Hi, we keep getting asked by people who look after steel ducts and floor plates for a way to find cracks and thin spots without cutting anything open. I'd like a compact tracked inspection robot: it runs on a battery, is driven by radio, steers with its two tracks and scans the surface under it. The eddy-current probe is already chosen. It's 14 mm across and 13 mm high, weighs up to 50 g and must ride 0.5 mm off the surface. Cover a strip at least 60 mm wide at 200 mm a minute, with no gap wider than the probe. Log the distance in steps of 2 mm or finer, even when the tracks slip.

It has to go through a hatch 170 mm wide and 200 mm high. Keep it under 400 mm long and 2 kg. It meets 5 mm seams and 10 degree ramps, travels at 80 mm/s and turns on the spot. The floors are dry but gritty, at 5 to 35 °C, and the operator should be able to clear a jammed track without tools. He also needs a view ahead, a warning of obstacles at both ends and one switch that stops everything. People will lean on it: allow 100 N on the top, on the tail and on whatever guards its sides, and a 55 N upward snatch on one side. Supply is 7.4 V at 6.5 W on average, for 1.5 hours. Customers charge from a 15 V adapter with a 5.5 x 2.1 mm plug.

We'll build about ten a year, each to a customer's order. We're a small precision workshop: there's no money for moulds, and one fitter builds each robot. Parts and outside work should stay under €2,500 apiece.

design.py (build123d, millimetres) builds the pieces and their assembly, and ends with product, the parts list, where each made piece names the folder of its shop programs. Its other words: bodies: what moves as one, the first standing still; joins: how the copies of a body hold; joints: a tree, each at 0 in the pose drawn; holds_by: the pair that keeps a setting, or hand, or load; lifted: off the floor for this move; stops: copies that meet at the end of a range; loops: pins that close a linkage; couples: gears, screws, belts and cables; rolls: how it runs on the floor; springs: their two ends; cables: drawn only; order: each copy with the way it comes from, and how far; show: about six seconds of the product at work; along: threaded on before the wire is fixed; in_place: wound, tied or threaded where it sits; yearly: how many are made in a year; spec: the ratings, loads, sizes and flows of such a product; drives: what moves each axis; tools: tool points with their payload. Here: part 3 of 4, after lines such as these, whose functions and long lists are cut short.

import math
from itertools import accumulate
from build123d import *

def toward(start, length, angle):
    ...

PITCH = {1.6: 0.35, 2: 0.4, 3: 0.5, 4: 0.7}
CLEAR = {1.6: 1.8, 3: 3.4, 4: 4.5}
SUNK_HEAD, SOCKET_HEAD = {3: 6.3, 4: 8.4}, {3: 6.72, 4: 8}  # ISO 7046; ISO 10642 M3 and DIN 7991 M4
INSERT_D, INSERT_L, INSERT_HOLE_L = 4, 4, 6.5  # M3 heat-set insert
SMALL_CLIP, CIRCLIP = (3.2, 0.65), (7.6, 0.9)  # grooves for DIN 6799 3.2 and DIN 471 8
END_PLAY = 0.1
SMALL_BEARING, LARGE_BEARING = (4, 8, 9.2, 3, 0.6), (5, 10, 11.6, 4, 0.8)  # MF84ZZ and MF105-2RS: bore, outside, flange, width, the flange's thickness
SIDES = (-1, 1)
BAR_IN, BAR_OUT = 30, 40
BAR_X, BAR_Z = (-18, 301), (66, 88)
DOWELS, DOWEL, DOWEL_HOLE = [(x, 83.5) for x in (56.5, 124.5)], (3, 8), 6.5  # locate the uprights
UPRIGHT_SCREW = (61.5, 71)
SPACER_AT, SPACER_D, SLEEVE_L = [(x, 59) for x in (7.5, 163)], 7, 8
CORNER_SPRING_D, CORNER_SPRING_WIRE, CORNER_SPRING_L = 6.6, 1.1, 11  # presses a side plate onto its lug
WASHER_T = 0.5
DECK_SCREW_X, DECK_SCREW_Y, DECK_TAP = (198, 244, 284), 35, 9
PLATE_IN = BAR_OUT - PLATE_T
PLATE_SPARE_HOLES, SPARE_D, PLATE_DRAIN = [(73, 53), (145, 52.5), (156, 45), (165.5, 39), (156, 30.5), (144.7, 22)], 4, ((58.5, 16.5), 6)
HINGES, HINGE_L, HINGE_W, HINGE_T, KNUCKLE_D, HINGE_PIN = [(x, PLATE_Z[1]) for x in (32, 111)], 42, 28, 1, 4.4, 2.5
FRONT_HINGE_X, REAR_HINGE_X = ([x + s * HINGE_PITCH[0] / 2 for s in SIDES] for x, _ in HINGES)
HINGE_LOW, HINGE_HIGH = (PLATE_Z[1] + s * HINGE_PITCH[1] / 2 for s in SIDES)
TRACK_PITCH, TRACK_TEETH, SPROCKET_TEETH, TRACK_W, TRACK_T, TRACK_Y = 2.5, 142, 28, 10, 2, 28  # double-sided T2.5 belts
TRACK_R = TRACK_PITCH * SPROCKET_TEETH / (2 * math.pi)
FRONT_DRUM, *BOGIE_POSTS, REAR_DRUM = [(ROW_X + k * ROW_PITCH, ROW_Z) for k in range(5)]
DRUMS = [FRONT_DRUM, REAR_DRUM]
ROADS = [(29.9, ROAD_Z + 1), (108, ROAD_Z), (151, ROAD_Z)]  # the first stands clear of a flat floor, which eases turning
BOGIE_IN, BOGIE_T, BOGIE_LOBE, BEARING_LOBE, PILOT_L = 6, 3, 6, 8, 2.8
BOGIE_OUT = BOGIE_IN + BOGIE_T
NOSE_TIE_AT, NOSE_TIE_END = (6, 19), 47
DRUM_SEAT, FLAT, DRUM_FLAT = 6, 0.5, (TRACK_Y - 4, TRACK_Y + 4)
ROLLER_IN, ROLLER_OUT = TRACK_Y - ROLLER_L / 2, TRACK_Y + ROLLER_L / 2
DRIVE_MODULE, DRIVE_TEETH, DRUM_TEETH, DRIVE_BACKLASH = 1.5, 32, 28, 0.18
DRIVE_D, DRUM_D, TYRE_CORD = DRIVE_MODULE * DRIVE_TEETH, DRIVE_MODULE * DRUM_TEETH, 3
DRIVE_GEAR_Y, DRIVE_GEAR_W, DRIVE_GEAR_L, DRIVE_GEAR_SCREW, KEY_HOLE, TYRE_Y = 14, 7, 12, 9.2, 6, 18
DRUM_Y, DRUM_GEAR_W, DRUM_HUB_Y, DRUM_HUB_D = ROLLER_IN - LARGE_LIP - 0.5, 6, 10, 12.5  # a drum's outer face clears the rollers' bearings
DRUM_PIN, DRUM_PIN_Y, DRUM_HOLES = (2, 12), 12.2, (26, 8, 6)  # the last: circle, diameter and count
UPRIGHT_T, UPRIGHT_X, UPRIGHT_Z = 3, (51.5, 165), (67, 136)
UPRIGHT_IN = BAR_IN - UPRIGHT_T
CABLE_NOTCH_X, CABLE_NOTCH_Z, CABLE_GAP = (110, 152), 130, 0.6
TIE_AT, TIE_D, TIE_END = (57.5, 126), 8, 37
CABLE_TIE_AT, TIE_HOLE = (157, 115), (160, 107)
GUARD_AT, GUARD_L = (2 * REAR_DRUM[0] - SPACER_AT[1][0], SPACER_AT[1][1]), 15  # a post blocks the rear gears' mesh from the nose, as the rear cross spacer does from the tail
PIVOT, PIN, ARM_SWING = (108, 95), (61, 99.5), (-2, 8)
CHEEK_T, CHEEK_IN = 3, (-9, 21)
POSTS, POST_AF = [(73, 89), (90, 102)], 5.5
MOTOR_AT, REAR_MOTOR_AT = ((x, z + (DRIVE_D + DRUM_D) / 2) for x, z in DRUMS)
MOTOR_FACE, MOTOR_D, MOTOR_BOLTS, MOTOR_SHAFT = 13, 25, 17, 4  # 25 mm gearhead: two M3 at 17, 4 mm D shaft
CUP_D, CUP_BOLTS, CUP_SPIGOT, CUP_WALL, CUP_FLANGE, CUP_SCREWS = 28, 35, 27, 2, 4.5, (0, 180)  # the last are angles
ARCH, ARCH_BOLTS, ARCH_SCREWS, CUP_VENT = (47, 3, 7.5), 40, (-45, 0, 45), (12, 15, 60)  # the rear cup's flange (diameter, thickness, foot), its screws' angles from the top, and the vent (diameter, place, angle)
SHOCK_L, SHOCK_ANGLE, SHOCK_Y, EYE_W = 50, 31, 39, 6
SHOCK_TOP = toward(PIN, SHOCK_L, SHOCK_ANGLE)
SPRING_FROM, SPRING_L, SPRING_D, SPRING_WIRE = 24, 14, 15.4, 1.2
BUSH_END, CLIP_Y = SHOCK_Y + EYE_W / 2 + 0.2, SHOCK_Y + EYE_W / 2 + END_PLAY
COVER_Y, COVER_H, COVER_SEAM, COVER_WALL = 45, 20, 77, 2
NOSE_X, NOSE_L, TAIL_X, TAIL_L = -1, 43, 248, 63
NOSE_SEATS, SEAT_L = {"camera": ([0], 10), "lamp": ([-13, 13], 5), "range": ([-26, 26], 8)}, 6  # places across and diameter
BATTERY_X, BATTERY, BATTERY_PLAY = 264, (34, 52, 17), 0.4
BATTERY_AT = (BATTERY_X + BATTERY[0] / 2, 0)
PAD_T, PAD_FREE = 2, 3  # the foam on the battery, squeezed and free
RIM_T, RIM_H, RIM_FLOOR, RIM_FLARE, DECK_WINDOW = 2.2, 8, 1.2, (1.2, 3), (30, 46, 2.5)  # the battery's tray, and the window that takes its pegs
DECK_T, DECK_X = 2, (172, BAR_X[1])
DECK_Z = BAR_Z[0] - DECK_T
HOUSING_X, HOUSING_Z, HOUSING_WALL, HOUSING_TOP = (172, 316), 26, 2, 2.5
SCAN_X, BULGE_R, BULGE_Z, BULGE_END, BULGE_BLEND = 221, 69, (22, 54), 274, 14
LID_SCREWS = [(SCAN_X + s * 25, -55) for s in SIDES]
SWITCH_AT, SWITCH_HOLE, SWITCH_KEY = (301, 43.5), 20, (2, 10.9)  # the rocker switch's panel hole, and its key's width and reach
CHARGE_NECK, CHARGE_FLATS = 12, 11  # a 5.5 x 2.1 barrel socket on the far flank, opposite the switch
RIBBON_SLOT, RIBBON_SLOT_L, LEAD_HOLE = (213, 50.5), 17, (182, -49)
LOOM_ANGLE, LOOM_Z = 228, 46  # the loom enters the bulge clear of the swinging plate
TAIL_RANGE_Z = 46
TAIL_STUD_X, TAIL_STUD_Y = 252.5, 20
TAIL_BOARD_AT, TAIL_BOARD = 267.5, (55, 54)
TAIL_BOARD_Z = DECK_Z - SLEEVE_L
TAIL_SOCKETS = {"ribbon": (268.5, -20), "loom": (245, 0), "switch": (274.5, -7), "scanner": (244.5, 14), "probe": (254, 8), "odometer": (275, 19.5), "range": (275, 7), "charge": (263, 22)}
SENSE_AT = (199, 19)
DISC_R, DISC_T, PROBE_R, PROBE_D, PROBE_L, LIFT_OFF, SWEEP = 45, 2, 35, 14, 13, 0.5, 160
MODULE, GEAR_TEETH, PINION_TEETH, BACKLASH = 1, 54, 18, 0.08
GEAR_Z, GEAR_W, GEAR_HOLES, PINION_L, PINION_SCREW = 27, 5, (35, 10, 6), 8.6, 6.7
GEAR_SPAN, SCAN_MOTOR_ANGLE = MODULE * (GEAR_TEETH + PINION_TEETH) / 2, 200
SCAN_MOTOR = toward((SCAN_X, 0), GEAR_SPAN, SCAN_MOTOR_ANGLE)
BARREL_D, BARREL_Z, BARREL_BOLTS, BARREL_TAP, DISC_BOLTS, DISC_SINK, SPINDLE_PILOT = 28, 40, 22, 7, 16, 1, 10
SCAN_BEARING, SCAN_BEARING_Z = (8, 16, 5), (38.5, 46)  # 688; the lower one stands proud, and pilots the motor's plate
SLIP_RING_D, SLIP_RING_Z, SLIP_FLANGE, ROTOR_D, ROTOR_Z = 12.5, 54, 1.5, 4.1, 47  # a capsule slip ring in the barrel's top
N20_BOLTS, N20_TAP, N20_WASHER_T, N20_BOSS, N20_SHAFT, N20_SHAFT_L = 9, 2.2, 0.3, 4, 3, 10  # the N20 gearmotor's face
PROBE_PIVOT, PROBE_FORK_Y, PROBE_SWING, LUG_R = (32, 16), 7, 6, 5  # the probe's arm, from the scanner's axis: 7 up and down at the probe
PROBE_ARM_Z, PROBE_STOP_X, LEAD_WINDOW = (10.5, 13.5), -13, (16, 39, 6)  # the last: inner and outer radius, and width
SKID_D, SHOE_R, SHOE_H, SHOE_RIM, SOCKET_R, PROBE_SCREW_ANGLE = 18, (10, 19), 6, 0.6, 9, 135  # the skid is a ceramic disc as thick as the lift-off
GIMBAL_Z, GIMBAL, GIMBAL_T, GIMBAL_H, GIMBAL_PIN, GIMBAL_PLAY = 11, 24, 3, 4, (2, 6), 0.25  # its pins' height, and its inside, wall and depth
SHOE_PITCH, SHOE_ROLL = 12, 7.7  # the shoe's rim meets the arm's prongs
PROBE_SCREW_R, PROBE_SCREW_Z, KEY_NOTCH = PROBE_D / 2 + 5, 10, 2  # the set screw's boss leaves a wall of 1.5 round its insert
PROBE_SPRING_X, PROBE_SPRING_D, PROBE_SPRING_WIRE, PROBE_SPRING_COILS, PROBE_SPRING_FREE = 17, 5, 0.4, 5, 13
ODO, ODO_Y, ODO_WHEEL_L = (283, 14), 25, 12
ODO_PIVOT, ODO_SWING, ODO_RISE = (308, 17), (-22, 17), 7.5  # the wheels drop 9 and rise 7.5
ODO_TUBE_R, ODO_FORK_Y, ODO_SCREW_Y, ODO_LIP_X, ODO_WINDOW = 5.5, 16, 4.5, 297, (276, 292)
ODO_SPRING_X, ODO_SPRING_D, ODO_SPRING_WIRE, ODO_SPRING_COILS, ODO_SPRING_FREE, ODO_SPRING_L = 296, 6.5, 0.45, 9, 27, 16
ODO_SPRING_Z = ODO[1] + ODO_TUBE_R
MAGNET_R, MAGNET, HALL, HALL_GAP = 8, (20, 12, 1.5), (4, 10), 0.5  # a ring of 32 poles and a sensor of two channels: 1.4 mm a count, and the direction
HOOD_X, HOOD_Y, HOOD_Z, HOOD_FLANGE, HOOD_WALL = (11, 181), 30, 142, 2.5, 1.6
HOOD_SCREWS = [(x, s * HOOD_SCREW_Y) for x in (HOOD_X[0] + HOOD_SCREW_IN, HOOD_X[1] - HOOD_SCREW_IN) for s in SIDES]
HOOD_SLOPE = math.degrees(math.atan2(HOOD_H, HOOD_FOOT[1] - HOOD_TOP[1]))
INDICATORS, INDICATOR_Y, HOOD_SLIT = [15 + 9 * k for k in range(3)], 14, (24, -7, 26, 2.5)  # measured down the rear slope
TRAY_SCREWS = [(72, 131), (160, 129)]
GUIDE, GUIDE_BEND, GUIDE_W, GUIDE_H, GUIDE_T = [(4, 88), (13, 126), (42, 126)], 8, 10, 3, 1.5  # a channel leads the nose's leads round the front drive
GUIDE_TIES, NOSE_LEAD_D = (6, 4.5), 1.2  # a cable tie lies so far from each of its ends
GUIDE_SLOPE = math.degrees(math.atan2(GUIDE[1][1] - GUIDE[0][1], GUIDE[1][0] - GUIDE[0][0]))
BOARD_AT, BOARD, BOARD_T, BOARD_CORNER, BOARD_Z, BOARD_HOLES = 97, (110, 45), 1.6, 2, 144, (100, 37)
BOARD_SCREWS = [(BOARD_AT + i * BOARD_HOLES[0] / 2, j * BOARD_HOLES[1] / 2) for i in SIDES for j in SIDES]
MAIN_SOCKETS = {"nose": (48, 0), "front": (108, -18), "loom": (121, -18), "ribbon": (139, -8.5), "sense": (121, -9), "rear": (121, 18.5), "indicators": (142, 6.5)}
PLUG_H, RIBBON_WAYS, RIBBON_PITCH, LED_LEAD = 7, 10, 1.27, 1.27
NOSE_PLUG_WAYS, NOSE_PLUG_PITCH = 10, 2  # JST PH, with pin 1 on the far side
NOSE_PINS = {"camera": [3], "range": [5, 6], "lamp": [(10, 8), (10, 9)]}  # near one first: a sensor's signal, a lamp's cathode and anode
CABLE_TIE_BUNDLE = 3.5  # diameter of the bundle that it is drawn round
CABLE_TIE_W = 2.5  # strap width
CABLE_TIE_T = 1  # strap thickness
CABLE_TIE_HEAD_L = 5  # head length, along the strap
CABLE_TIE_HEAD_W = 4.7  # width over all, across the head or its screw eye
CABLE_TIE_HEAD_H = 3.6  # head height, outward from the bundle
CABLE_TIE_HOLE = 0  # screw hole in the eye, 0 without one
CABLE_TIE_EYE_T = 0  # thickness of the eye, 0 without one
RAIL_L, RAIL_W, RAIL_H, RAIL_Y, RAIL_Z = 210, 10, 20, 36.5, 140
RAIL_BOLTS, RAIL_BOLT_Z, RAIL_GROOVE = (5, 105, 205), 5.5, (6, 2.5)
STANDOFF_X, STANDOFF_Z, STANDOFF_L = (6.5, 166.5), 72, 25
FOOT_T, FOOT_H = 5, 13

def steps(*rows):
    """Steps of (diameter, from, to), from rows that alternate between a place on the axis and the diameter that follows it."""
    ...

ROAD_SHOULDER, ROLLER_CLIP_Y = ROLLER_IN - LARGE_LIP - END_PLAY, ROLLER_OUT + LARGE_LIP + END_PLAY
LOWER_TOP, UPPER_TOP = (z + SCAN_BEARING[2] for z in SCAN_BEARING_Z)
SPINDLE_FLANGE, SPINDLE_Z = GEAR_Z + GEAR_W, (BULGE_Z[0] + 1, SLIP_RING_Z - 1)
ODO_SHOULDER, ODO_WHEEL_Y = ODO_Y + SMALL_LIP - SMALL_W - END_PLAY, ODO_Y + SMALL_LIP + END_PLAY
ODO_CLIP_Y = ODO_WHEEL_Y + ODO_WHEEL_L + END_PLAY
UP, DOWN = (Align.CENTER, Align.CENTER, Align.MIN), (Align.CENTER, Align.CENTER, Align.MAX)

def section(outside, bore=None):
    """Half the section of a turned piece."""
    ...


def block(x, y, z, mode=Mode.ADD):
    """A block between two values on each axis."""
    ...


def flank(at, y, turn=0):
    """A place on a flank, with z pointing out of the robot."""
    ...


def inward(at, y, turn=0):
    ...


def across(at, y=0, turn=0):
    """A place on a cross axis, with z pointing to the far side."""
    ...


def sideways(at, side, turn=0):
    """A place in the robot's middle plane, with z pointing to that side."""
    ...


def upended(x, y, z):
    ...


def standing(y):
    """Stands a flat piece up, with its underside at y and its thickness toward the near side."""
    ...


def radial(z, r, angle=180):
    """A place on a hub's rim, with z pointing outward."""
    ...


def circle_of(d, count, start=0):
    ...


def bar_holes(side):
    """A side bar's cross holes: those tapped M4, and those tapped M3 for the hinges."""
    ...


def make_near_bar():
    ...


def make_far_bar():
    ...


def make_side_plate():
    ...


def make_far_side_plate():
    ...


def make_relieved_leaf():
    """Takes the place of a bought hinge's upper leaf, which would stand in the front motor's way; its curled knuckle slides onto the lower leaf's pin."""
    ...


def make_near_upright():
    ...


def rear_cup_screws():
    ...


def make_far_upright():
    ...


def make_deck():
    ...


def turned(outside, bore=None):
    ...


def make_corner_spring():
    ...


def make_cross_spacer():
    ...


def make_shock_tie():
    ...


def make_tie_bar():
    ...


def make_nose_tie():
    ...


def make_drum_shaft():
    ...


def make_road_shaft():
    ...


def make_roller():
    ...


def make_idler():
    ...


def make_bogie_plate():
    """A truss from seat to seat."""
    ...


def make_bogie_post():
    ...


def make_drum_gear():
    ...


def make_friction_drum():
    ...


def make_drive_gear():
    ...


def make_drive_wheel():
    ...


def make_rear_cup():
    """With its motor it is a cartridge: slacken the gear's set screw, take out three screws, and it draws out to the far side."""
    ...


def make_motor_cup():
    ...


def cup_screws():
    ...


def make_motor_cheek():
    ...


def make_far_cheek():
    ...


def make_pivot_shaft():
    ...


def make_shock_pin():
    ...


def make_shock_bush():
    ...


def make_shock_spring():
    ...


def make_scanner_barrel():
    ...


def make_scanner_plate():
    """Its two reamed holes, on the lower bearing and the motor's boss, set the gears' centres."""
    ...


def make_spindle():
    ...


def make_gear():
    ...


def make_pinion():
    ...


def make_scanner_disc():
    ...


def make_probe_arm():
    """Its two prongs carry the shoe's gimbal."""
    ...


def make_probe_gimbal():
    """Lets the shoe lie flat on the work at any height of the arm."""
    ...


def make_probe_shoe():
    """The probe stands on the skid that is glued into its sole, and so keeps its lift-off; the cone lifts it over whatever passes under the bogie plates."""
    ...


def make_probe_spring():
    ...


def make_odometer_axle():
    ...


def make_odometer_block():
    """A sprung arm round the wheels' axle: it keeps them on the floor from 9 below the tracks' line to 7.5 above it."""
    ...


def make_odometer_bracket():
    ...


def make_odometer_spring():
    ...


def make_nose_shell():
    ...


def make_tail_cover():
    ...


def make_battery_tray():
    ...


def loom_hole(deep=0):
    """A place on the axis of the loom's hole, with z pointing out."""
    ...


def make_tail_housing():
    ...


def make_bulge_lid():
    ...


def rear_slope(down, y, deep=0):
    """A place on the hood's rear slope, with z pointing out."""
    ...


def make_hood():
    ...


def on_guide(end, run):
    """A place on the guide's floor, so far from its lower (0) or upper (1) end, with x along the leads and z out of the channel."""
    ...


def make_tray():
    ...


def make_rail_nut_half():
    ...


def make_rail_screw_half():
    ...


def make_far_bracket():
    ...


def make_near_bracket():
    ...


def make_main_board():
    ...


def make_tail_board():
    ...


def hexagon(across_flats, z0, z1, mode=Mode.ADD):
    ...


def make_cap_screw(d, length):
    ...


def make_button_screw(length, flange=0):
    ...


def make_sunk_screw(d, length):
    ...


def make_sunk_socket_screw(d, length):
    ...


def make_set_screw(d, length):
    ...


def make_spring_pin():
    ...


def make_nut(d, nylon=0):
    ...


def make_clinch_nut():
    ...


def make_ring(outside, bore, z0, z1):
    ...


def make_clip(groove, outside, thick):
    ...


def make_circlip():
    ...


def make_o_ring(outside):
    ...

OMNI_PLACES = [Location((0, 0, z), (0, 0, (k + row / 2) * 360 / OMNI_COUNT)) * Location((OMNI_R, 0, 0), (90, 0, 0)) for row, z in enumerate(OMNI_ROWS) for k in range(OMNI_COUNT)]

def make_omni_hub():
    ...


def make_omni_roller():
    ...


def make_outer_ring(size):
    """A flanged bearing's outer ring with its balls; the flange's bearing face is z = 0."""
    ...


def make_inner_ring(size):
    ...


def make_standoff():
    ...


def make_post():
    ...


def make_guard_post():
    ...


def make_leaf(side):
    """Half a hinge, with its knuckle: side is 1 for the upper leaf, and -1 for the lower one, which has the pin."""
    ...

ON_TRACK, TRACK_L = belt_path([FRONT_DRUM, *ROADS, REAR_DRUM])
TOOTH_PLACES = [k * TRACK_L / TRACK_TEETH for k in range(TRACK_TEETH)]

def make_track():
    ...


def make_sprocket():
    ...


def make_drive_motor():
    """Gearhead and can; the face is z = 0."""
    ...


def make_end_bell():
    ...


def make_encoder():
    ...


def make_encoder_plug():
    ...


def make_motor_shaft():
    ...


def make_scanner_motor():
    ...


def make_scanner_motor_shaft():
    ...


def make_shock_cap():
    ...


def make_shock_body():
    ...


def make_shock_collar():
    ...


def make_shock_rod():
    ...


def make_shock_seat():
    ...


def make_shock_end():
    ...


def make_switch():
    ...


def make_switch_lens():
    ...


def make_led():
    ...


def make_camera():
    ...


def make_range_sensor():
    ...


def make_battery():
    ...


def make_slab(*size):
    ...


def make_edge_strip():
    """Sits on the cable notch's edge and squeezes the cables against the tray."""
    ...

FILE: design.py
def make_cable_tie_tie():
    r = CABLE_TIE_BUNDLE / 2
    with BuildPart() as tie:
        with Locations((-r - CABLE_TIE_T / 2, 0, -r - CABLE_TIE_HEAD_H / 2)):
            Box(CABLE_TIE_HEAD_L, CABLE_TIE_HEAD_W, CABLE_TIE_HEAD_H)
            fillet(tie.edges().filter_by(Axis.Z), CABLE_TIE_HEAD_L / 5)
            fillet(tie.faces().sort_by(Axis.Z)[0].edges(), CABLE_TIE_T / 3)
            Box(CABLE_TIE_T * 2, CABLE_TIE_W + 0.6, CABLE_TIE_HEAD_H, mode=Mode.SUBTRACT)  # the slot for the tail
            Box(CABLE_TIE_T, CABLE_TIE_W, CABLE_TIE_HEAD_H)  # the tail, cut flush
        with BuildSketch(Plane.XZ):  # the strap leaves the head sideways and comes back down into it
            Circle(r + CABLE_TIE_T)
            with Locations((-(r + CABLE_TIE_T) / 2, -(r + CABLE_TIE_T) / 2)):
                Rectangle(r + CABLE_TIE_T, r + CABLE_TIE_T)
            Circle(r, mode=Mode.SUBTRACT)
            with Locations((-r / 2, -r / 2)):
                Rectangle(r, r, mode=Mode.SUBTRACT)
        extrude(amount=CABLE_TIE_W / 2, both=True)
        if CABLE_TIE_HOLE:  # the screw eye below the head, its back flush with the head's side, so that the tail runs along the wall
            with BuildSketch(Plane((-r - CABLE_TIE_T / 2 - CABLE_TIE_HEAD_L / 2, 0, -r - CABLE_TIE_HEAD_H - CABLE_TIE_HOLE), (0, 1, 0), (1, 0, 0))):
                Circle(CABLE_TIE_HOLE)
                with Locations((0, CABLE_TIE_HOLE / 2 + 0.5)):
                    Rectangle(1.4 * CABLE_TIE_HOLE, CABLE_TIE_HOLE + 1)
                Circle(CABLE_TIE_HOLE / 2, mode=Mode.SUBTRACT)
            extrude(amount=CABLE_TIE_EYE_T)
    return tie.part


def make_lead_tie():
    """Drawn round the guide's floor and the leads on it."""
    wide, high = GUIDE_W + 2 * GUIDE_T, GUIDE_T + NOSE_LEAD_D
    with BuildPart() as tie:
        with BuildSketch(Plane.YZ):
            with Locations((0, high / 2 - GUIDE_T)):
                RectangleRounded(wide + 2 * CABLE_TIE_T, high + 2 * CABLE_TIE_T, CABLE_TIE_T)
                Rectangle(wide, high, mode=Mode.SUBTRACT)
        extrude(amount=CABLE_TIE_W / 2, both=True)
        with Locations((0, 0, NOSE_LEAD_D)):
            Box(CABLE_TIE_HEAD_W, CABLE_TIE_HEAD_L, CABLE_TIE_HEAD_H, align=UP)
    return tie.part


def make_slip_ring():
    """The capsule and its flange, which lies between barrel and deck."""
    z = (SLIP_RING_Z, DECK_Z - SLIP_FLANGE, DECK_Z, BAR_Z[0])
    with BuildPart() as capsule:
        revolve(section(steps(z[0], SLIP_RING_D, z[1], BARREL_D, z[2], SLIP_RING_D, z[3])), Axis.Z)
        with Locations(upended(0, 0, SLIP_RING_Z)):
            Hole(ROTOR_D / 2 + 0.03, 6)
        with Locations(*[(x, y, DECK_Z) for x, y in circle_of(BARREL_BOLTS, 3, 60)]):
            Hole(CLEAR[3] / 2)
    return capsule.part


def make_charge_socket():
    with BuildPart() as socket:
        revolve(section(steps(-14, CHARGE_NECK, 0, 13.8, 2)), Axis.Z)
        for s in SIDES:
            block((-CHARGE_NECK, CHARGE_NECK), (s * CHARGE_FLATS / 2, s * CHARGE_NECK), (-14, 0), Mode.SUBTRACT)
        with Locations((0, 0, 2)):
            Hole(3.15, 10)
        with Locations((0, 0, -8)):  # centre pin
            Cylinder(1, 9, align=UP)
        with Locations(*[(0, y, -14) for y in (0, -4)]):  # solder tags
            Box(2.2, 0.4, 4.5, align=DOWN)
    return socket.part


def make_charge_nut():
    with BuildPart() as nut:
        hexagon(14, -HOUSING_WALL - 4.3, -HOUSING_WALL)
        Hole(CHARGE_NECK / 2)
    return nut.part


def make_cable_tie():
    with BuildPart() as tie:
        Cylinder(SPARE_D / 2 - 0.1, UPRIGHT_T, align=DOWN)
        with Locations((0, 0, -UPRIGHT_T)):  # barb
            Cone(1.2, SPARE_D / 2 + 0.4, 3, align=DOWN)
        block((-0.6, 0.6), (-4, 4), (-UPRIGHT_T - 3, 0), Mode.SUBTRACT)
        Box(6, 8, 9, align=UP)
        fillet(tie.edges().group_by(Axis.Z)[-1], 1.5)
        block((-4, 4), (-2.8, 2.8), (2, 8), Mode.SUBTRACT)
    return tie.part


# ---------------------------------------------------------------- places


def hung(z, turn=0):
    """A place on the scanner's axis."""
    return Location((SCAN_X, 0, z), (0, 0, turn))


def on_shock(side, along=0):
    """A place on a shock's axis, with z pointing from its upper eye to its lower one."""
    x, z = toward(SHOCK_TOP, -along, SHOCK_ANGLE)
    return Location((x, side * SHOCK_Y, z), (0, -90 - SHOCK_ANGLE, 0))


def in_nose(y, deep=0):
    return Location((NOSE_X - NOSE_L + deep, y, COVER_SEAM), (0, -90, 0))


def along(z):
    return Location((0, 0, z))


# The rear sprocket stands as the track's teeth ask, and the gears as the sprocket does
REAR_TOOTH = min((Vector(ON_TRACK(s, 0)) - Vector(REAR_DRUM) for s in TOOTH_PLACES), key=lambda v: (v - Vector(TRACK_R, TRACK_R)).length)
REAR_TURN = math.degrees(math.atan2(REAR_TOOTH.Y, REAR_TOOTH.X)) % (360 / SPROCKET_TEETH)
DRUM_PLACES = [sideways(FRONT_DRUM, 1), sideways(REAR_DRUM, -1, REAR_TURN)]
IDLER_PLACES = [sideways(FRONT_DRUM, -1), sideways(REAR_DRUM, 1)]
MOTOR_PLACES = [flank(MOTOR_AT, MOTOR_FACE), flank(REAR_MOTOR_AT, -MOTOR_FACE, 90)]
DRIVE_PLACES = [flank(MOTOR_AT, DRIVE_GEAR_Y), flank(REAR_MOTOR_AT, -DRIVE_GEAR_Y, 180 + (180 - REAR_TURN * DRUM_TEETH) / DRIVE_TEETH)]
GEAR_SCREWS = [place * radial(DRIVE_GEAR_SCREW, MOTOR_SHAFT / 2 - FLAT + 4) for place in DRIVE_PLACES]
SPROCKET_SCREWS = [place * radial(TRACK_Y, DRUM_SEAT / 2 - FLAT + 6) for place in DRUM_PLACES]
DRUM_PINS = [place * radial(DRUM_PIN_Y, 0) for place in DRUM_PLACES + IDLER_PLACES]
SMALL_SEATS = [inward(ODO, s * ODO_Y) for s in SIDES]
LARGE_SEATS = [flank(PIVOT, s * UPRIGHT_IN) for s in SIDES]
for s in SIDES:  # ten in each track: two in its side plate, two in its bogie plate and two in each roller
    LARGE_SEATS += [flank(at, s * PLATE_IN) for at in DRUMS] + [inward(at, s * BOGIE_OUT) for at in DRUMS] + [seat for at in ROADS for seat in (flank(at, s * ROLLER_IN), inward(at, s * ROLLER_OUT))]
SCAN_SEATS = [hung(z) for z in SCAN_BEARING_Z]
SCAN_PLATE_PLACE = hung(BARREL_Z - DECK_T, SCAN_MOTOR_ANGLE)
SCAN_MOTOR_PLACE = SCAN_PLATE_PLACE * upended(GEAR_SPAN, 0, DECK_T)
GEAR_TURN = (SCAN_MOTOR_ANGLE + 180 / GEAR_TEETH) % (360 / GEAR_TEETH)  # a gap faces the pinion
SCANNER, PINION_PLACE = hung(0, GEAR_TURN), Location((*SCAN_MOTOR, GEAR_Z), (0, 0, SCAN_MOTOR_ANGLE))
PINION_SCREW_PLACE, SHOE = PINION_PLACE * radial(PINION_SCREW, N20_SHAFT / 2 - FLAT + 5), SCANNER * Location((-PROBE_R, 0, 0))
PROBE_BOSS = SHOE * radial(PROBE_SCREW_Z, PROBE_SCREW_R, PROBE_SCREW_ANGLE)
GIMBAL_PINS = [SHOE * radial(GIMBAL_Z, GIMBAL / 2 + r, angle) for r, angles in ((GIMBAL_T - GIMBAL_PIN[1], (0, 180)), (GIMBAL_PLAY, (90, 270))) for angle in angles]  # two for the shoe, two for the arm
ARM_PIVOTS = [flank(ODO_PIVOT, s * ODO_FORK_Y) for s in SIDES] + [SCANNER * flank(PROBE_PIVOT, s * PROBE_FORK_Y) for s in SIDES]
ODO_WHEEL_PLACES = [flank(ODO, s * ODO_WHEEL_Y) for s in SIDES]
OMNI_ROLLERS = [wheel * place for wheel in ODO_WHEEL_PLACES for place in OMNI_PLACES]
ODO_EARS = [(ODO_PIVOT[0], s * ODO_SCREW_Y) for s in SIDES]
TIE_ENDS = [(at, s * y) for at, y in ((TIE_AT, BAR_IN), (NOSE_TIE_AT, BAR_OUT)) for s in SIDES]
RAIL_FACES = [((x, RAIL_Z + RAIL_BOLT_Z), s * RAIL_Y) for s in SIDES for x in RAIL_BOLTS]
HINGE_PLACES = [flank(at, s * BAR_OUT, 180 * (s > 0)) for s in SIDES for at in HINGES]
FRAME_SCREWS = [((x, HINGE_HIGH), s) for s in SIDES for x in REAR_HINGE_X]
HINGE_SCREWS = [((x, HINGE_LOW), s) for s in SIDES for x in FRONT_HINGE_X + REAR_HINGE_X]
LEAF_Y = BAR_OUT + HINGE_T
CORNERS = [flank(at, s * BAR_OUT) for s in SIDES for at in SPACER_AT]
COVER_SCREWS = [flank(at, s * COVER_Y) for at in bar_holes(1)[0][:2] + bar_holes(1)[0][-1:] for s in SIDES]
STANDOFFS = [((x, STANDOFF_Z), s) for s in SIDES for x in STANDOFF_X]

if __name__ == "__main__":
    nose_shell, cross_spacer, corner_spring, nose_tie = make_nose_shell(), make_cross_spacer(), make_corner_spring(), make_nose_tie()
    road_shaft, roller, bogie_plate, bogie_post, drum_shaft, idler = make_road_shaft(), make_roller(), make_bogie_plate(), make_bogie_post(), make_drum_shaft(), make_idler()
    bush, spring, omni_hub, omni_roller = make_shock_bush(), make_shock_spring(), make_omni_hub(), make_omni_roller()
    nut_half, screw_half, near_bracket, far_bracket = make_rail_nut_half(), make_rail_screw_half(), make_near_bracket(), make_far_bracket()
    track, sprocket, led, range_sensor = make_track(), make_sprocket(), make_led(), make_range_sensor()
    button = {length: make_button_screw(length) for length in (6, 8, 12, 20)}
    cap_screw, flange_screw, small_clip = make_cap_screw(3, 8), make_button_screw(6, 6.9), make_clip(SMALL_CLIP[0], 7, 0.6)
    cover_screw, nut, sleeve, insert = make_sunk_screw(4, 12), make_nut(3), make_ring(6, 3.2, 0, SLEEVE_L), make_ring(INSERT_D, 3, -INSERT_L, 0)
    assembly = Compound(children=[
        standing(-BAR_IN) * make_near_bar(),  # Near bar-1
        standing(BAR_IN) * make_far_bar(),  # Far bar-1
        standing(-PLATE_IN) * make_side_plate(),  # Side plate-1
        standing(BAR_OUT) * make_far_side_plate(),  # Far side plate-1
        *[across(at) * cross_spacer for at in SPACER_AT],  # Cross spacer
        *[place * corner_spring for place in CORNERS],  # Corner spring
        *[place * along(CORNER_SPRING_L) * make_ring(7, 3.2, 0, WASHER_T) for place in CORNERS],  # Corner washer
        *[place * along(CORNER_SPRING_L + WASHER_T) * make_nut(3, 1.6) for place in CORNERS],  # Corner nut
        HINGE_PLACES[0] * make_relieved_leaf(),  # Relieved leaf-1
        *[place * make_leaf(1) for place in HINGE_PLACES[1:]],  # Upper leaf
        *[place * make_leaf(-1) for place in HINGE_PLACES],  # Lower leaf
        *[flank(at, s * LEAF_Y) * cap_screw for s in SIDES for at in bar_holes(s)[1][:-2]],  # Lug screw
        *[flank(at, s * LEAF_Y) * make_cap_screw(3, 6) for at, s in HINGE_SCREWS],  # Hinge screw
        *[inward(at, s * PLATE_IN) * nut for at, s in HINGE_SCREWS],  # Hinge nut
        *[inward(at, s * UPRIGHT_IN) * make_sunk_socket_screw(3, 20) for at, s in FRAME_SCREWS],  # Frame screw
        *[flank(at, s * LEAF_Y) * nut for at, s in FRAME_SCREWS],  # Frame nut
        *[flank(UPRIGHT_SCREW, s * BAR_OUT) * make_cap_screw(3, 16) for s in SIDES],  # Upright screw
        *[inward(UPRIGHT_SCREW, s * UPRIGHT_IN) * nut for s in SIDES],  # Upright nut
        *[flank(at, s * UPRIGHT_IN) * turned(steps(0, *DOWEL)) for s in SIDES for at in DOWELS],  # Dowel

        *[standing(y) * bogie_plate for y in (-BOGIE_IN, BOGIE_OUT)],  # Bogie plate
        *[sideways(NOSE_TIE_AT, s) * nose_tie for s in SIDES],  # Nose tie
        *[sideways(at, s) * bogie_post for s in SIDES for at in BOGIE_POSTS],  # Bogie post
        *[flank(at, s * BAR_OUT) * make_sunk_socket_screw(4, 8) for s in SIDES for at in BOGIE_POSTS],  # Plate screw
        *[inward(at, s * BOGIE_IN) * flange_screw for s in SIDES for at in (NOSE_TIE_AT, *BOGIE_POSTS)],  # Bogie screw
        *[place * drum_shaft for place in DRUM_PLACES + IDLER_PLACES],  # Drum shaft
        DRUM_PLACES[0] * upended(0, 0, DRUM_Y) * make_friction_drum(),  # Friction drum-1
        DRUM_PLACES[1] * upended(0, 0, DRUM_Y) * make_drum_gear(),  # Drum gear-1
        *[place * along(DRUM_HUB_Y) * idler for place in IDLER_PLACES],  # Idler
        *[place * make_spring_pin() for place in DRUM_PINS],  # Drum pin
        *[place * along(ROLLER_IN) * sprocket for place in DRUM_PLACES],  # Sprocket
        *[place * make_set_screw(3, 6) for place in SPROCKET_SCREWS],  # Sprocket screw
        *[sideways(at, s) * road_shaft for s in SIDES for at in ROADS],  # Road shaft
        *[inward(at, s * BOGIE_IN) * flange_screw for s in SIDES for at in ROADS],  # Road screw
        *[flank(at, s * ROLLER_IN) * roller for s in SIDES for at in ROADS],  # Roller
        *[flank(at, s * ROLLER_CLIP_Y) * small_clip for s in SIDES for at in ROADS],  # Roller clip
        *[standing(s * TRACK_Y) * track for s in SIDES],  # Track
        *[place * make_outer_ring(SMALL_BEARING) for place in SMALL_SEATS],  # Small outer ring
        *[place * make_inner_ring(SMALL_BEARING) for place in SMALL_SEATS],  # Small inner ring
        *[place * make_outer_ring(LARGE_BEARING) for place in LARGE_SEATS],  # Large outer ring
        *[place * make_inner_ring(LARGE_BEARING) for place in LARGE_SEATS],  # Large inner ring

        standing(-UPRIGHT_IN) * make_near_upright(),  # Near upright-1
        inward(GUARD_AT, -UPRIGHT_IN) * make_guard_post(),  # Guard post-1
        flank(GUARD_AT, -BAR_IN) * button[8],  # Guard screw-1
        standing(BAR_IN) * make_far_upright(),  # Far upright-1
        across(TIE_AT) * make_tie_bar(),  # Tie bar-1
        *[flank(*end) * make_ring(9, 4.3, 0, 0.8) for end in TIE_ENDS],  # Tie washer
        *[flank(*end) * Location((0, 0, 0.8)) * make_nut(4, 1.8) for end in TIE_ENDS],  # Tie nut
        across(SHOCK_TOP) * make_shock_tie(),  # Shock tie-1
        *[flank(SHOCK_TOP, s * BAR_IN) * bush for s in SIDES],  # Shock bush
        *[flank(SHOCK_TOP, s * BUSH_END) * make_cap_screw(4, 25) for s in SIDES],  # Shock screw
        *[on_shock(s) * make_shock_cap() for s in SIDES],  # Shock cap
        *[on_shock(s) * make_shock_body() for s in SIDES],  # Shock body
        *[on_shock(s) * make_shock_collar() for s in SIDES],  # Shock collar
        *[on_shock(s) * make_shock_rod() for s in SIDES],  # Shock rod
        *[on_shock(s) * make_shock_seat() for s in SIDES],  # Shock seat
        *[on_shock(s, SHOCK_L) * make_shock_end() for s in SIDES],  # Shock end
        *[on_shock(s, SPRING_FROM) * spring for s in SIDES],  # Shock spring

        standing(CHEEK_IN[0]) * make_motor_cheek(),  # Motor cheek-1
        standing(CHEEK_IN[1] + CHEEK_T) * make_far_cheek(),  # Far cheek-1
        across(PIVOT) * make_pivot_shaft(),  # Pivot shaft-1
        across(PIN) * make_shock_pin(),  # Shock pin-1
        *[flank(PIN, s * CLIP_Y) * small_clip for s in SIDES],  # Shock clip
        *[across(at) * make_post() for at in POSTS],  # Arm post
        *[flank(at, y) * button[8] for y in (CHEEK_IN[0] - CHEEK_T, CHEEK_IN[1] + CHEEK_T) for at in POSTS],  # Post screw
        across(MOTOR_AT, CHEEK_IN[0]) * make_motor_cup(),  # Motor cup-1
        *[flank(at, CHEEK_IN[0] - CHEEK_T) * button[8] for at in cup_screws()],  # Cup screw
        inward(REAR_MOTOR_AT, BAR_IN, 90) * make_rear_cup(),  # Rear cup-1
        *[inward(at, UPRIGHT_IN) * make_clinch_nut() for at in rear_cup_screws()],  # Rear cup nut
        *[flank(at, BAR_IN + ARCH[1]) * button[8] for at in rear_cup_screws()],  # Rear cup screw
        *[place * make_drive_motor() for place in MOTOR_PLACES],  # Drive motor
        *[place * make_end_bell() for place in MOTOR_PLACES],  # End bell
        *[place * make_encoder() for place in MOTOR_PLACES],  # Encoder
        *[place * make_encoder_plug() for place in MOTOR_PLACES],  # Encoder plug
        *[place * Location((x, y, CUP_WALL)) * button[6] for place in MOTOR_PLACES for x, y in circle_of(MOTOR_BOLTS, 2)],  # Motor screw
        *[place * along(MOTOR_FACE - DRIVE_GEAR_Y) * make_motor_shaft() for place in DRIVE_PLACES],  # Motor shaft
        DRIVE_PLACES[0] * make_drive_wheel(),  # Drive wheel-1
        across(MOTOR_AT, TYRE_Y) * make_o_ring(DRIVE_D),  # Drive tyre-1
        DRIVE_PLACES[1] * make_drive_gear(),  # Drive gear-1
        *[place * make_set_screw(3, 4) for place in GEAR_SCREWS],  # Gear screw

        Location((0, 0, DECK_Z)) * make_deck(),  # Deck-1
        Location() * make_tail_housing(),  # Tail housing-1
        Location() * make_bulge_lid(),  # Bulge lid-1
        *[upended(*at, BULGE_Z[0] + HOUSING_WALL) * insert for at in LID_SCREWS],  # Lid insert
        *[upended(*at, BULGE_Z[0]) * button[8] for at in LID_SCREWS],  # Lid screw
        *[upended(x, s * DECK_SCREW_Y, DECK_Z - HOUSING_TOP) * button[12] for x in DECK_SCREW_X for s in SIDES],  # Deck screw
        hung(BARREL_Z, SCAN_MOTOR_ANGLE) * make_scanner_barrel(),  # Scanner barrel-1
        *[place * turned(steps(0, SCAN_BEARING[1], SCAN_BEARING[2]), steps(0, 10.5, SCAN_BEARING[2])) for place in SCAN_SEATS],  # Scanner outer ring
        *[place * turned(steps(0, 10.4, SCAN_BEARING[2]), steps(0, SCAN_BEARING[0], SCAN_BEARING[2])) for place in SCAN_SEATS],  # Scanner inner ring
        SCAN_PLATE_PLACE * make_scanner_plate(),  # Scanner plate-1
        *[SCAN_PLATE_PLACE * upended(x, y, 0) * button[8] for x, y in circle_of(BARREL_BOLTS, 3, 60)],  # Lower barrel screw
        *[hung(BAR_Z[0], SCAN_MOTOR_ANGLE) * Location(at) * button[8] for at in circle_of(BARREL_BOLTS, 3, 60)],  # Upper barrel screw
        SCAN_MOTOR_PLACE * make_scanner_motor(),  # Scanner motor-1
        SCAN_MOTOR_PLACE * make_scanner_motor_shaft(),  # Scanner motor shaft-1
        *[SCAN_MOTOR_PLACE * Location((x, y, DECK_T)) * make_ring(4, 1.7, 0, N20_WASHER_T) for x, y in circle_of(N20_BOLTS, 2, 90)],  # Scanner motor washer
        *[SCAN_MOTOR_PLACE * Location((x, y, DECK_T + N20_WASHER_T)) * make_cap_screw(1.6, 4) for x, y in circle_of(N20_BOLTS, 2, 90)],  # Scanner motor screw
        PINION_PLACE * make_pinion(),  # Pinion-1
        PINION_SCREW_PLACE * make_set_screw(2, 5),  # Pinion screw-1
        SCANNER * make_spindle(),  # Spindle-1
        hung(UPPER_TOP + END_PLAY) * make_circlip(),  # Spindle clip-1
        hung(0, SCAN_MOTOR_ANGLE) * make_slip_ring(),  # Slip ring-1
        hung(0) * turned(steps(ROTOR_Z, ROTOR_D, SLIP_RING_Z + 5.9)),  # Slip ring rotor-1
        hung(0) * make_ring(6, 4, ROTOR_Z, SPINDLE_Z[1]),  # Rotor sleeve-1
        SCANNER * along(GEAR_Z) * make_gear(),  # Gear-1
        SCANNER * along(BULGE_Z[0]) * make_scanner_disc(),  # Scanner disc-1
        *[SCANNER * upended(x, y, BULGE_Z[0] + DISC_SINK) * button[12] for x, y in circle_of(DISC_BOLTS, 3)],  # Disc screw
        SCANNER * make_probe_arm(),  # Probe arm-1
        SCANNER * Location((PROBE_SPRING_X, 0, PROBE_ARM_Z[1])) * make_probe_spring(),  # Probe spring-1
        SHOE * along(GIMBAL_Z) * make_probe_gimbal(),  # Probe gimbal-1
        *[place * turned(steps(0, *GIMBAL_PIN)) for place in GIMBAL_PINS],  # Gimbal pin
        SHOE * make_probe_shoe(),  # Probe shoe-1
        SHOE * turned(steps(0, SKID_D, LIFT_OFF)),  # Skid-1
        SHOE * along(LIFT_OFF) * turned(steps(0, PROBE_D, PROBE_L)),  # Probe-1
        PROBE_BOSS * insert,  # Probe insert-1
        PROBE_BOSS * make_set_screw(3, 5),  # Probe screw-1

        Location((ODO[0], 0, ODO[1])) * make_odometer_block(),  # Odometer block-1
        Location() * make_odometer_bracket(),  # Odometer bracket-1
        *[place * insert for place in ARM_PIVOTS],  # Pivot insert
        *[place * sleeve for place in ARM_PIVOTS],  # Pivot sleeve
        *[place * along(SLEEVE_L) * button[12] for place in ARM_PIVOTS],  # Pivot screw
        Location((ODO_SPRING_X, 0, ODO_SPRING_Z)) * make_odometer_spring(),  # Odometer spring-1
        across(ODO) * make_odometer_axle(),  # Odometer axle-1
        *[place * omni_hub for place in ODO_WHEEL_PLACES],  # Odometer wheel
        *[place * omni_roller for place in OMNI_ROLLERS],  # Odometer roller
        flank(ODO, ODO_CLIP_Y) * small_clip,  # Odometer clip-1
        ODO_WHEEL_PLACES[0] * along(HALL_GAP) * make_ring(*MAGNET[:2], 0, MAGNET[2]),  # Magnet-1
        flank((ODO[0], ODO[1] + MAGNET_R), -ODO_WHEEL_Y) * turned(steps(-HALL[1], HALL[0], 0)),  # Hall sensor-1
        *[upended(x, y, HOUSING_Z) * insert for x, y in ODO_EARS],  # Housing insert
        *[upended(x, y, HOUSING_Z - 3) * button[8] for x, y in ODO_EARS],  # Odometer screw
        flank(SWITCH_AT, -COVER_Y) * make_switch(),  # Switch-1
        flank(SWITCH_AT, -COVER_Y) * Location((4.5, 0, 0)) * make_switch_lens(),  # Switch lens-1
        flank(SWITCH_AT, COVER_Y) * make_charge_socket(),  # Charging socket-1
        flank(SWITCH_AT, COVER_Y) * make_charge_nut(),  # Socket nut-1
        Location((HOUSING_X[1], 0, TAIL_RANGE_Z), (0, 90, 0)) * range_sensor,  # Tail range sensor-1
        upended(TAIL_BOARD_AT, 0, TAIL_BOARD_Z) * make_tail_board(),  # Tail board-1
        *[Location((TAIL_STUD_X, s * TAIL_STUD_Y, TAIL_BOARD_Z)) * sleeve for s in SIDES],  # Board sleeve
        *[upended(TAIL_STUD_X, s * TAIL_STUD_Y, TAIL_BOARD_Z - BOARD_T) * button[20] for s in SIDES],  # Tail board screw
        *[Location((TAIL_STUD_X, s * TAIL_STUD_Y, BAR_Z[0])) * nut for s in SIDES],  # Tail board nut
        Location((*BATTERY_AT, BAR_Z[0])) * make_battery_tray(),  # Battery tray-1
        Location((*BATTERY_AT, BAR_Z[0] + RIM_FLOOR + BATTERY[2])) * make_slab(*BATTERY[:2], PAD_FREE),  # Battery pad-1
        Location((*BATTERY_AT, BAR_Z[0] + RIM_FLOOR)) * make_battery(),  # Battery-1
        Location((*SENSE_AT, BAR_Z[0])) * make_slab(6, 11, 12),  # Sense socket-1
        Location((TAIL_X, 0, COVER_SEAM)) * make_tail_cover(),  # Tail cover-1

        *[Location((NOSE_X, 0, COVER_SEAM), turn) * nose_shell for turn in ((0, 0, 180), (0, 180, 0))],  # Nose shell
        in_nose(0) * make_camera(),  # Camera-1
        *[in_nose(y, SEAT_L) * led for y in NOSE_SEATS["lamp"][0]],  # Lamp
        *[in_nose(y) * range_sensor for y in NOSE_SEATS["range"][0]],  # Nose range sensor
        *[place * cover_screw for place in COVER_SCREWS],  # Cover screw

        Location() * make_tray(),  # Tray-1
        *[flank(at, s * UPRIGHT_IN) * insert for s in SIDES for at in TRAY_SCREWS],  # Lug insert
        *[Location((x, y, z)) * insert for places, z in ((HOOD_SCREWS, UPRIGHT_Z[1]), (BOARD_SCREWS, BOARD_Z)) for x, y in places],  # Tray insert
        *[flank(at, s * BAR_IN) * button[8] for s in SIDES for at in TRAY_SCREWS],  # Tray screw
        Location((BOARD_AT, 0, BOARD_Z)) * make_main_board(),  # Main board-1
        *[Location((x, y, BOARD_Z + BOARD_T)) * button[6] for x, y in BOARD_SCREWS],  # Board screw
        Location() * make_hood(),  # Hood-1
        *[rear_slope(down, INDICATOR_Y, HOOD_WALL + 0.1) * led for down in INDICATORS],  # Indicator
        *[Location((x, y, HOOD_Z)) * make_sunk_screw(3, 12) for x, y in HOOD_SCREWS],  # Hood screw
        flank(CABLE_TIE_AT, -BAR_IN, -33) * make_cable_tie(),  # Cable tie-1
        Location() * make_edge_strip(),  # Edge strip-1
        loom_hole(HOUSING_WALL + 0.2 + CABLE_TIE_HEAD_W / 2) * Location((0, 0, 0), (90, -90, 0)) * make_cable_tie_tie(),  # Loom stop-1
        *[on_guide(end, run) * make_lead_tie() for end, run in enumerate(GUIDE_TIES)],  # Lead tie

        *[flank(at, s * BAR_OUT) * make_standoff() for at, s in STANDOFFS],  # Standoff
        *[Location((x, 0, 0)) * near_bracket for x in STANDOFF_X],  # Near bracket
        *[Location((x, 0, 0)) * far_bracket for x in STANDOFF_X],  # Far bracket
        *[flank(at, s * (BAR_OUT + STANDOFF_L + FOOT_T)) * cover_screw for at, s in STANDOFFS],  # Foot screw
        *[Location((0, s * RAIL_Y, RAIL_Z)) * nut_half for s in SIDES],  # Rail nut half
        *[Location((0, s * RAIL_Y, RAIL_Z)) * screw_half for s in SIDES],  # Rail screw half
        *[across(at, y + RAIL_W / 2) * make_sunk_screw(3, 10) for at, y in RAIL_FACES],  # Rail screw
        *[across(at, y - RAIL_W / 2) * nut for at, y in RAIL_FACES],  # Rail nut
    ])


# ---------------------------------------------------------------- product


def n(piece, *numbers):
    """The names of some copies of a piece."""
    return [f"{piece}-{k}" for k in numbers]


def first(piece, count):
    return n(piece, *range(1, count + 1))


def made(name, material, finish):
    return {name: {"folder": name.lower().replace(" ", "_"), "material": material, "finish": finish}}


def bought(names, what, material=None, finish=None, grams=None, **more):
    entry = {"bought": what, "material": material, "finish": finish, "grams": grams, **more}
    return {name: {key: value for key, value in entry.items() if value is not None} for name in names.split(", ")}


def thread(male, d, start, end):
    return {"male": male, "d": d, "pitch": PITCH[d], "from": list(start), "to": list(end)}


def cross_screw(names, d, length):
    return bought(names, f"ISO 7046 countersunk cross-recess screw M{d} x {length}", "stainless steel 304", "stainless steel", threads=[thread(True, d, (0, 0, (d - SUNK_HEAD[d]) / 2), (0, 0, -length))])


def radial_thread(z, r0, r1):
    return [thread(False, 3, (-r0, 0, z), (-r1, 0, z))]


def hinge_y(name, at, on="frame", y=0, **more):
    return {"name": name, "type": "hinge", "on": on, "moves": name, "at": [at[0], y, at[1]], "axis": [0, 1, 0], **more}


def hinge_at(name, on, place, **more):
    return {"name": name, "type": "hinge", "on": on, "moves": name, "at": [round(v, 3) for v in place.position], "axis": outward(place), **more}


def put(copies, way=None, travel=30):
    return {"put": copies, "from": list(way), "travel": travel} if way else {"put": copies}


def outward(place):
    """The way from which a screw or pin at that place comes."""
    return [round(v, 4) + 0 for v in place.z_axis.direction]


def pair(size, k):
    return [f"{size} outer ring-{k}", f"{size} inner ring-{k}"]


def motor(k):
    return [f"{part}-{k}" for part in ("Drive motor", "End bell", "Encoder", "Motor shaft")]


def hinge(k):
    return [f"Upper leaf-{k - 1}", f"Lower leaf-{k}"]


def share(piece, k, count):
    """The copies of a piece that belong to the near (1) or the far (2) track, each of which has so many."""
    return n(piece, *range(count * (k - 1) + 1, count * k + 1))


def bearings(k, *seats):
    """The numbers of some of a track's ten bearings."""
    return [10 * k - 8 + seat for seat in seats]


def both_sides(copies, travel=30):
    """Two steps: the first half of the copies come from the near side, the rest from the far side."""
    half = len(copies) // 2
    return [put(copies[:half], NEAR, travel), put(copies[half:], FAR, travel)]


def group(name, *parts):
    return {"group": name, "steps": [step for part in parts for step in (part if isinstance(part, list) else [part])]}


def track_unit(k):
    """The steps that build a track on its bogie plate, from the inside outward. The belt goes on over the flanges with the first roller slid back, and is tensioned when the side plate is on."""
    (out, way), shafts = (NEAR, FAR)[::3 - 2 * k], ["@near idler", "@rear drum"] if k == 1 else ["@front drum", "@far idler"]
    return [put([f"Bogie plate-{k}"]), *[put(pair("Large", ring), out) for ring in bearings(k, 3, 4)], put([f"Nose tie-{k}", *share("Bogie post", k, 3), *share("Road shaft", k, 3)], out),
            put(share("Bogie screw", k, 4) + share("Road screw", k, 3), way), put(shafts, out), put([f"@roller {i}" for i in range(3 * k - 2, 3 * k + 1)], out), put(share("Roller clip", k, 3), NOSE, 8),
            put([f"Track-{k}"], out), put([f"@plate {k}"], out), put(share("Plate screw", k, 3), out), put([f"Tie washer-{k + 2}"], out), put([f"Tie nut-{k + 2}"], out)]


def cable(d, finish, points, start=None, end=None, bodies=()):
    """A cable through points; bodies names those that carry its first points, and the rest lie on the frame."""
    ways = [(Vector(points[min(k + 1, len(points) - 1)]) - Vector(p)).normalized() if k == 0 else (Vector(p) - Vector(points[k - 1])).normalized() for k, p in enumerate(points)]
    ways = [Vector(start) if start else ways[0], *(a + b for a, b in zip(ways[1:], ways[2:])), Vector(end) if end else ways[-1]]
    on = [*bodies, *["frame"] * len(points)]
    return {"d": d, "finish": finish, "through": [[body, [round(v, 2) for v in p], [round(v, 3) for v in way.normalized()]] for body, p, way in zip(on, points, ways)]}


def strand(rows, offset):
    """One wire of a flat bundle: rows of (centre, direction across)."""
    return [tuple(Vector(centre) + Vector(wide).normalized() * offset) for centre, wide in rows]


def main_socket(name, dx=0, dy=0, rise=0):
    return MAIN_SOCKETS[name][0] + dx, MAIN_SOCKETS[name][1] + dy, BOARD_Z + BOARD_T + PLUG_H + rise


def nose_pin(pin):
    return MAIN_SOCKETS["nose"][1] + ((NOSE_PLUG_WAYS + 1) / 2 - pin) * NOSE_PLUG_PITCH


def on_scanner(x, z):
    return [*toward((SCAN_X, 0), x, GEAR_TURN), z]


def tail_socket(name, dx=0, dy=0, drop=0):
    return TAIL_SOCKETS[name][0] + dx, TAIL_SOCKETS[name][1] + dy, TAIL_BOARD_Z - BOARD_T - PLUG_H - drop


X, Y, Z = (1, 0, 0), (0, 1, 0), (0, 0, 1)
NOSE, TAIL, NEAR, FAR, ABOVE, BELOW = (-1, 0, 0), X, (0, -1, 0), Y, Z, (0, 0, -1)
SHOCK_WAY = (-math.cos(math.radians(SHOCK_ANGLE)), 0, -math.sin(math.radians(SHOCK_ANGLE)))
SLOPE_IN = (-math.sin(math.radians(HOOD_SLOPE)), 0, -math.cos(math.radians(HOOD_SLOPE)))
SHOCKS = {"near": (1, -1), "far": (2, 1)}
SHOCK_PARTS = ("Shock cap", "Shock body", "Shock collar", "Shock rod", "Shock seat", "Shock end")
ALU, HARD_ALU, STEEL, ACETAL, NYLON = "aluminium 6061-T6", "aluminium 7075-T6", "stainless steel 303", "acetal (POM)", "PA12"
WHITE, BLACK, BLACK_ALU, PURPLE = "white paint", "black plastic", "black anodised", "#6a2a86 paint"
DRIVE = "spur gear motor 25 mm, 7.2 V, 100:1, 69 rpm, 0.21 N m, 0.5 A, with two-channel encoder"
SCAN_DRIVE = "N20 gear motor 12 x 10 with encoder, 6 V, 100 rpm, 0.03 N m, 0.4 A"
SHOCK = "model-car oil shock absorber, 51.5 mm between eyes when fully out"
SWITCH = "lit round rocker switch, hole 20, blue 12 V lamp, 16 A 12 V"

HINGE = "lift-off butt hinge 42 x 28 x 1, stainless, 2 screws a leaf"
OMNI = "omni wheel 28 x 10, two rows of four rubber rollers, bore 4"
SLIP_RING = "capsule slip ring 12.5, three ways, 2 A, gold contacts, flange 28, with leads and a 1 mm pitch plug on the rotor"
CHARGE_SOCKET = "two-pole charging jack for a 5.5 x 2.1 plug, neck M12 x 1 with nut, 24 V 2 A"
ENDS, FLANKS, PLATES = ("front", "rear"), ("near", "far"), ["Side plate-1", "Far side plate-1"]
DRUM_WHEELS = ["Friction drum-1", "Drum gear-1"]
SHAFT_BEARINGS = [bearings(2, 1, 3), bearings(1, 2, 4), bearings(1, 1, 3), bearings(2, 2, 4)]  # of the four drum shafts
PROBE_JOINTS = [("probe arm", "scanner", SCANNER * across(PROBE_PIVOT), PROBE_SWING), ("shoe pitch", "probe arm", SHOE * radial(GIMBAL_Z, 0, 90), SHOE_PITCH), ("shoe roll", "shoe pitch", SHOE * radial(GIMBAL_Z, 0), SHOE_ROLL)]
ROAD_NAMES, ROLLER_BEARINGS = zip(*[(f"{name} road {i}", bearings(k, 2 * i + 3, 2 * i + 4)) for k, name in enumerate(FLANKS, 1) for i in (1, 2, 3)])

# The shocks (21 N each) and the arm's weight press the front tyre onto its drum with 17 N. That passes 18 N to the track when dry (friction 0.8) and 13 N when dusty (0.5).
# The arm has no stop at work: it rides over grit, takes up wear, and follows the far track for the first 6 degrees of its plate's swing. Lifted by hand, it frees that track and brings the motor's screws above the far bar.
# A side plate swings out for a stone until it has passed; swung right out by hand, which parts its drive, it lays track, drum and tensioning screw open.
# The belts run on 20.3 mm rollers and 28 teeth, against the 15 mm and 18 teeth that T2.5 asks for, and six teeth bear 54 N against 39 at the motor's peak.
# The first roller's slot gives 11.5 mm of slack, and the belt needs 3.5 to pass a flange.
# The plates' noses stand 10 above the floor and 30 ahead of the first roller, so it meets slopes to 14 degrees and steps to 6 with its tracks; 6 passes under the bogie plates.
# At the foot of a slope the first rollers and the odometer's wheels may bridge the kink, and the rollers then drive with 60 % of the weight.
# The tracks bear on 43 mm of a 56 mm gauge and the omni wheels roll sideways, so it yaws about 90 % of what the motors' encoders say; the main board's gyro measures each turn, and the odometer each run.
# A sweep of 320 degrees takes 1.6 s. While it scans the robot creeps at 4 mm/s, so the passes lie 6.4 mm apart on average and never more than 13, under the probe's 14.
GRIPPED = (-BAR_IN + UPRIGHT_T / 2, UPRIGHT_Z[1] - 2 * CABLE_GAP)  # where the cables sink into the edge strip, under the tray
RISING = [(-25, 148), (-24.2, 139), GRIPPED]  # from beside the main board down to there
RIBBON = [(main_socket("ribbon", dy=-4.5, rise=1.5), X), ((139, -21, 153.5), X), *[((139.5, *at), X) for at in RISING], ((140.5, -33.5, 129), X), ((142.5, -34, 110), (1, 0.1, 0.1)), ((151, -40, 94.5), (0.7, 0.7, 0.25)), ((173, -48, 88), (0.3, 0.9, 0.25)),
          ((196, -54, 81), (0.5, 0.8, 0.2)), ((210, -64.5, 72), (0.85, 0.45, 0.25)), ((215.5, -73.5, 62), (1, 0.1, 0.1)), ((215, -73.5, 53.5), X), ((RIBBON_SLOT[0], 1 - BULGE_R, RIBBON_SLOT[1]), X),
          ((213.5, -62, 49.8), X), ((221, -50, 44), (0.8, -0.6, 0)), ((243, -39, 37), (0.6, -0.8, 0)), (tail_socket("ribbon", -2, -5, 8), X), (tail_socket("ribbon", drop=2), X)]
LOOM = [(118, -38.5, 128), (119, -46, 118), (124, -56, 100), (132, -67, 72), (143, -72, 52), (155, -67, 44), (163, -60.5, 45.5), (168.5, -55.5, LOOM_Z)]
MOTOR_WIRES = [((MOTOR_AT[0] + 27, -44.5, 82), Z), ((68, -50, 91), (-1, 0.3, 0.6)), ((72, -54, 111), (-0.6, 0.8, 0)), ((78, -52, 128), (-0.5, 0.8, 0.2)), ((90, -49, 135.5), Y), ((107, -41, 135), (0.5, 0.8, 0)),
               *[((x, *at), X) for x, at in zip((116.5, 114.5, 112), RISING[::-1])], (main_socket("front", 1, -3.5, 6), X), (main_socket("front"), X)]
SENSE_WIRES = [(main_socket("sense"), X), (main_socket("sense", 3, -6, 9), X), ((127, -23.5, 157), X), *[((128, *at), X) for at in RISING], ((138, -38.5, 128.5), Y), ((CABLE_TIE_AT[0], -35, CABLE_TIE_AT[1]), (0.3, 0.8, 0.5)),
               ((170, -33, 107.5), (0.3, 0.6, 0.7)), ((187, -22, 100), Z), ((209, -2, 95), (0.5, 0, 1)), ((211, 12, 97), X), ((202, 19, 90), Y), ((*SENSE_AT, BAR_Z[0] + 12), Y)]
NOSE_LEADS = sorted([(nose_pin(pin), y, back) for name, back in (("range", 18), ("camera", 15)) for y, pin in zip(NOSE_SEATS[name][0], NOSE_PINS[name])]  # across at the plug and in the nose, and back from the front face
                    + [(nose_pin(pin), y + s * LED_LEAD, SEAT_L + 4) for y, pins in zip(NOSE_SEATS["lamp"][0], NOSE_PINS["lamp"]) for s, pin in zip(SIDES, pins)])
GUIDE_KNEE = toward((GUIDE[1][0] + GUIDE_BEND * math.tan(math.radians(GUIDE_SLOPE / 2)), GUIDE[1][1] - GUIDE_BEND), GUIDE_BEND + NOSE_LEAD_D / 2, 90 + GUIDE_SLOPE / 2)
UP_GUIDE, ON_GUIDE = ([tuple((on_guide(end, run) * along(NOSE_LEAD_D / 2)).position)[::2] for run in runs] for end, runs in enumerate(((0, 25, 32), (22, 20, 2, -1))))
NOSE_RUN = [(-13, 70), (-7, 68), (-3.5, 73), (1, 81), *UP_GUIDE, GUIDE_KNEE, *ON_GUIDE]  # a slack loop in the nose, then the guide
HOOD_LOOP = [(128, 0, 165), (106, 0, 166), (99, -6.5, 166), (106, -13, 166), (130, -12, 165.5)]  # under the hood's roof, so that the hood lifts 90 mm on its leads

product = {
    "name": "Tracked inspection robot",
    "yearly": 10,
    "pieces": {
        **made("Near bar", ALU, "aluminium"), **made("Far bar", ALU, "aluminium"), **made("Side plate", ALU, "nickel"), **made("Far side plate", ALU, "nickel"), **made("Relieved leaf", "stainless steel 304", "chrome"),
        **made("Near upright", ALU, "nickel"), **made("Far upright", ALU, "nickel"), **made("Deck", ALU, "aluminium"),
        **made("Cross spacer", HARD_ALU, BLACK_ALU), **made("Tie bar", HARD_ALU, "aluminium"), **made("Shock tie", ALU, "aluminium"), **made("Shock bush", STEEL, "stainless steel"),
        **made("Nose tie", HARD_ALU, "aluminium"), **made("Corner spring", "spring steel", "blackened steel"),
        **made("Drum shaft", HARD_ALU, "aluminium"), **made("Road shaft", HARD_ALU, "aluminium"),
        **made("Drum gear", ACETAL, BLACK), **made("Friction drum", ALU, BLACK_ALU), **made("Roller", ACETAL, BLACK), **made("Idler", ACETAL, BLACK), **made("Bogie plate", ALU, "aluminium"), **made("Bogie post", HARD_ALU, "aluminium"),
        **made("Motor cheek", ALU, "aluminium"), **made("Far cheek", ALU, BLACK_ALU), **made("Pivot shaft", HARD_ALU, "aluminium"), **made("Shock pin", HARD_ALU, "aluminium"),
        **made("Motor cup", ALU, BLACK_ALU), **made("Rear cup", ALU, BLACK_ALU), **made("Drive gear", ALU, BLACK_ALU), **made("Drive wheel", ALU, BLACK_ALU), **made("Shock spring", "spring steel", "#9c1c20 paint"),
        **made("Scanner barrel", ALU, "aluminium"), **made("Scanner plate", ALU, "aluminium"), **made("Spindle", HARD_ALU, "aluminium"),
        **made("Gear", ACETAL, "white plastic"), **made("Pinion", HARD_ALU, "aluminium"), **made("Scanner disc", NYLON, BLACK),
        **made("Probe arm", NYLON, BLACK), **made("Probe gimbal", NYLON, BLACK), **made("Probe shoe", NYLON, BLACK), **made("Probe spring", "stainless steel 304", "stainless steel"),
        **made("Odometer block", NYLON, BLACK), **made("Odometer axle", HARD_ALU, "aluminium"),
        **made("Odometer bracket", NYLON, BLACK), **made("Odometer spring", "stainless steel 304", "stainless steel"),
        **made("Bulge lid", NYLON, WHITE), **made("Battery tray", NYLON, BLACK),
        **made("Nose shell", NYLON, WHITE), **made("Tail cover", NYLON, WHITE), **made("Tail housing", NYLON, WHITE),
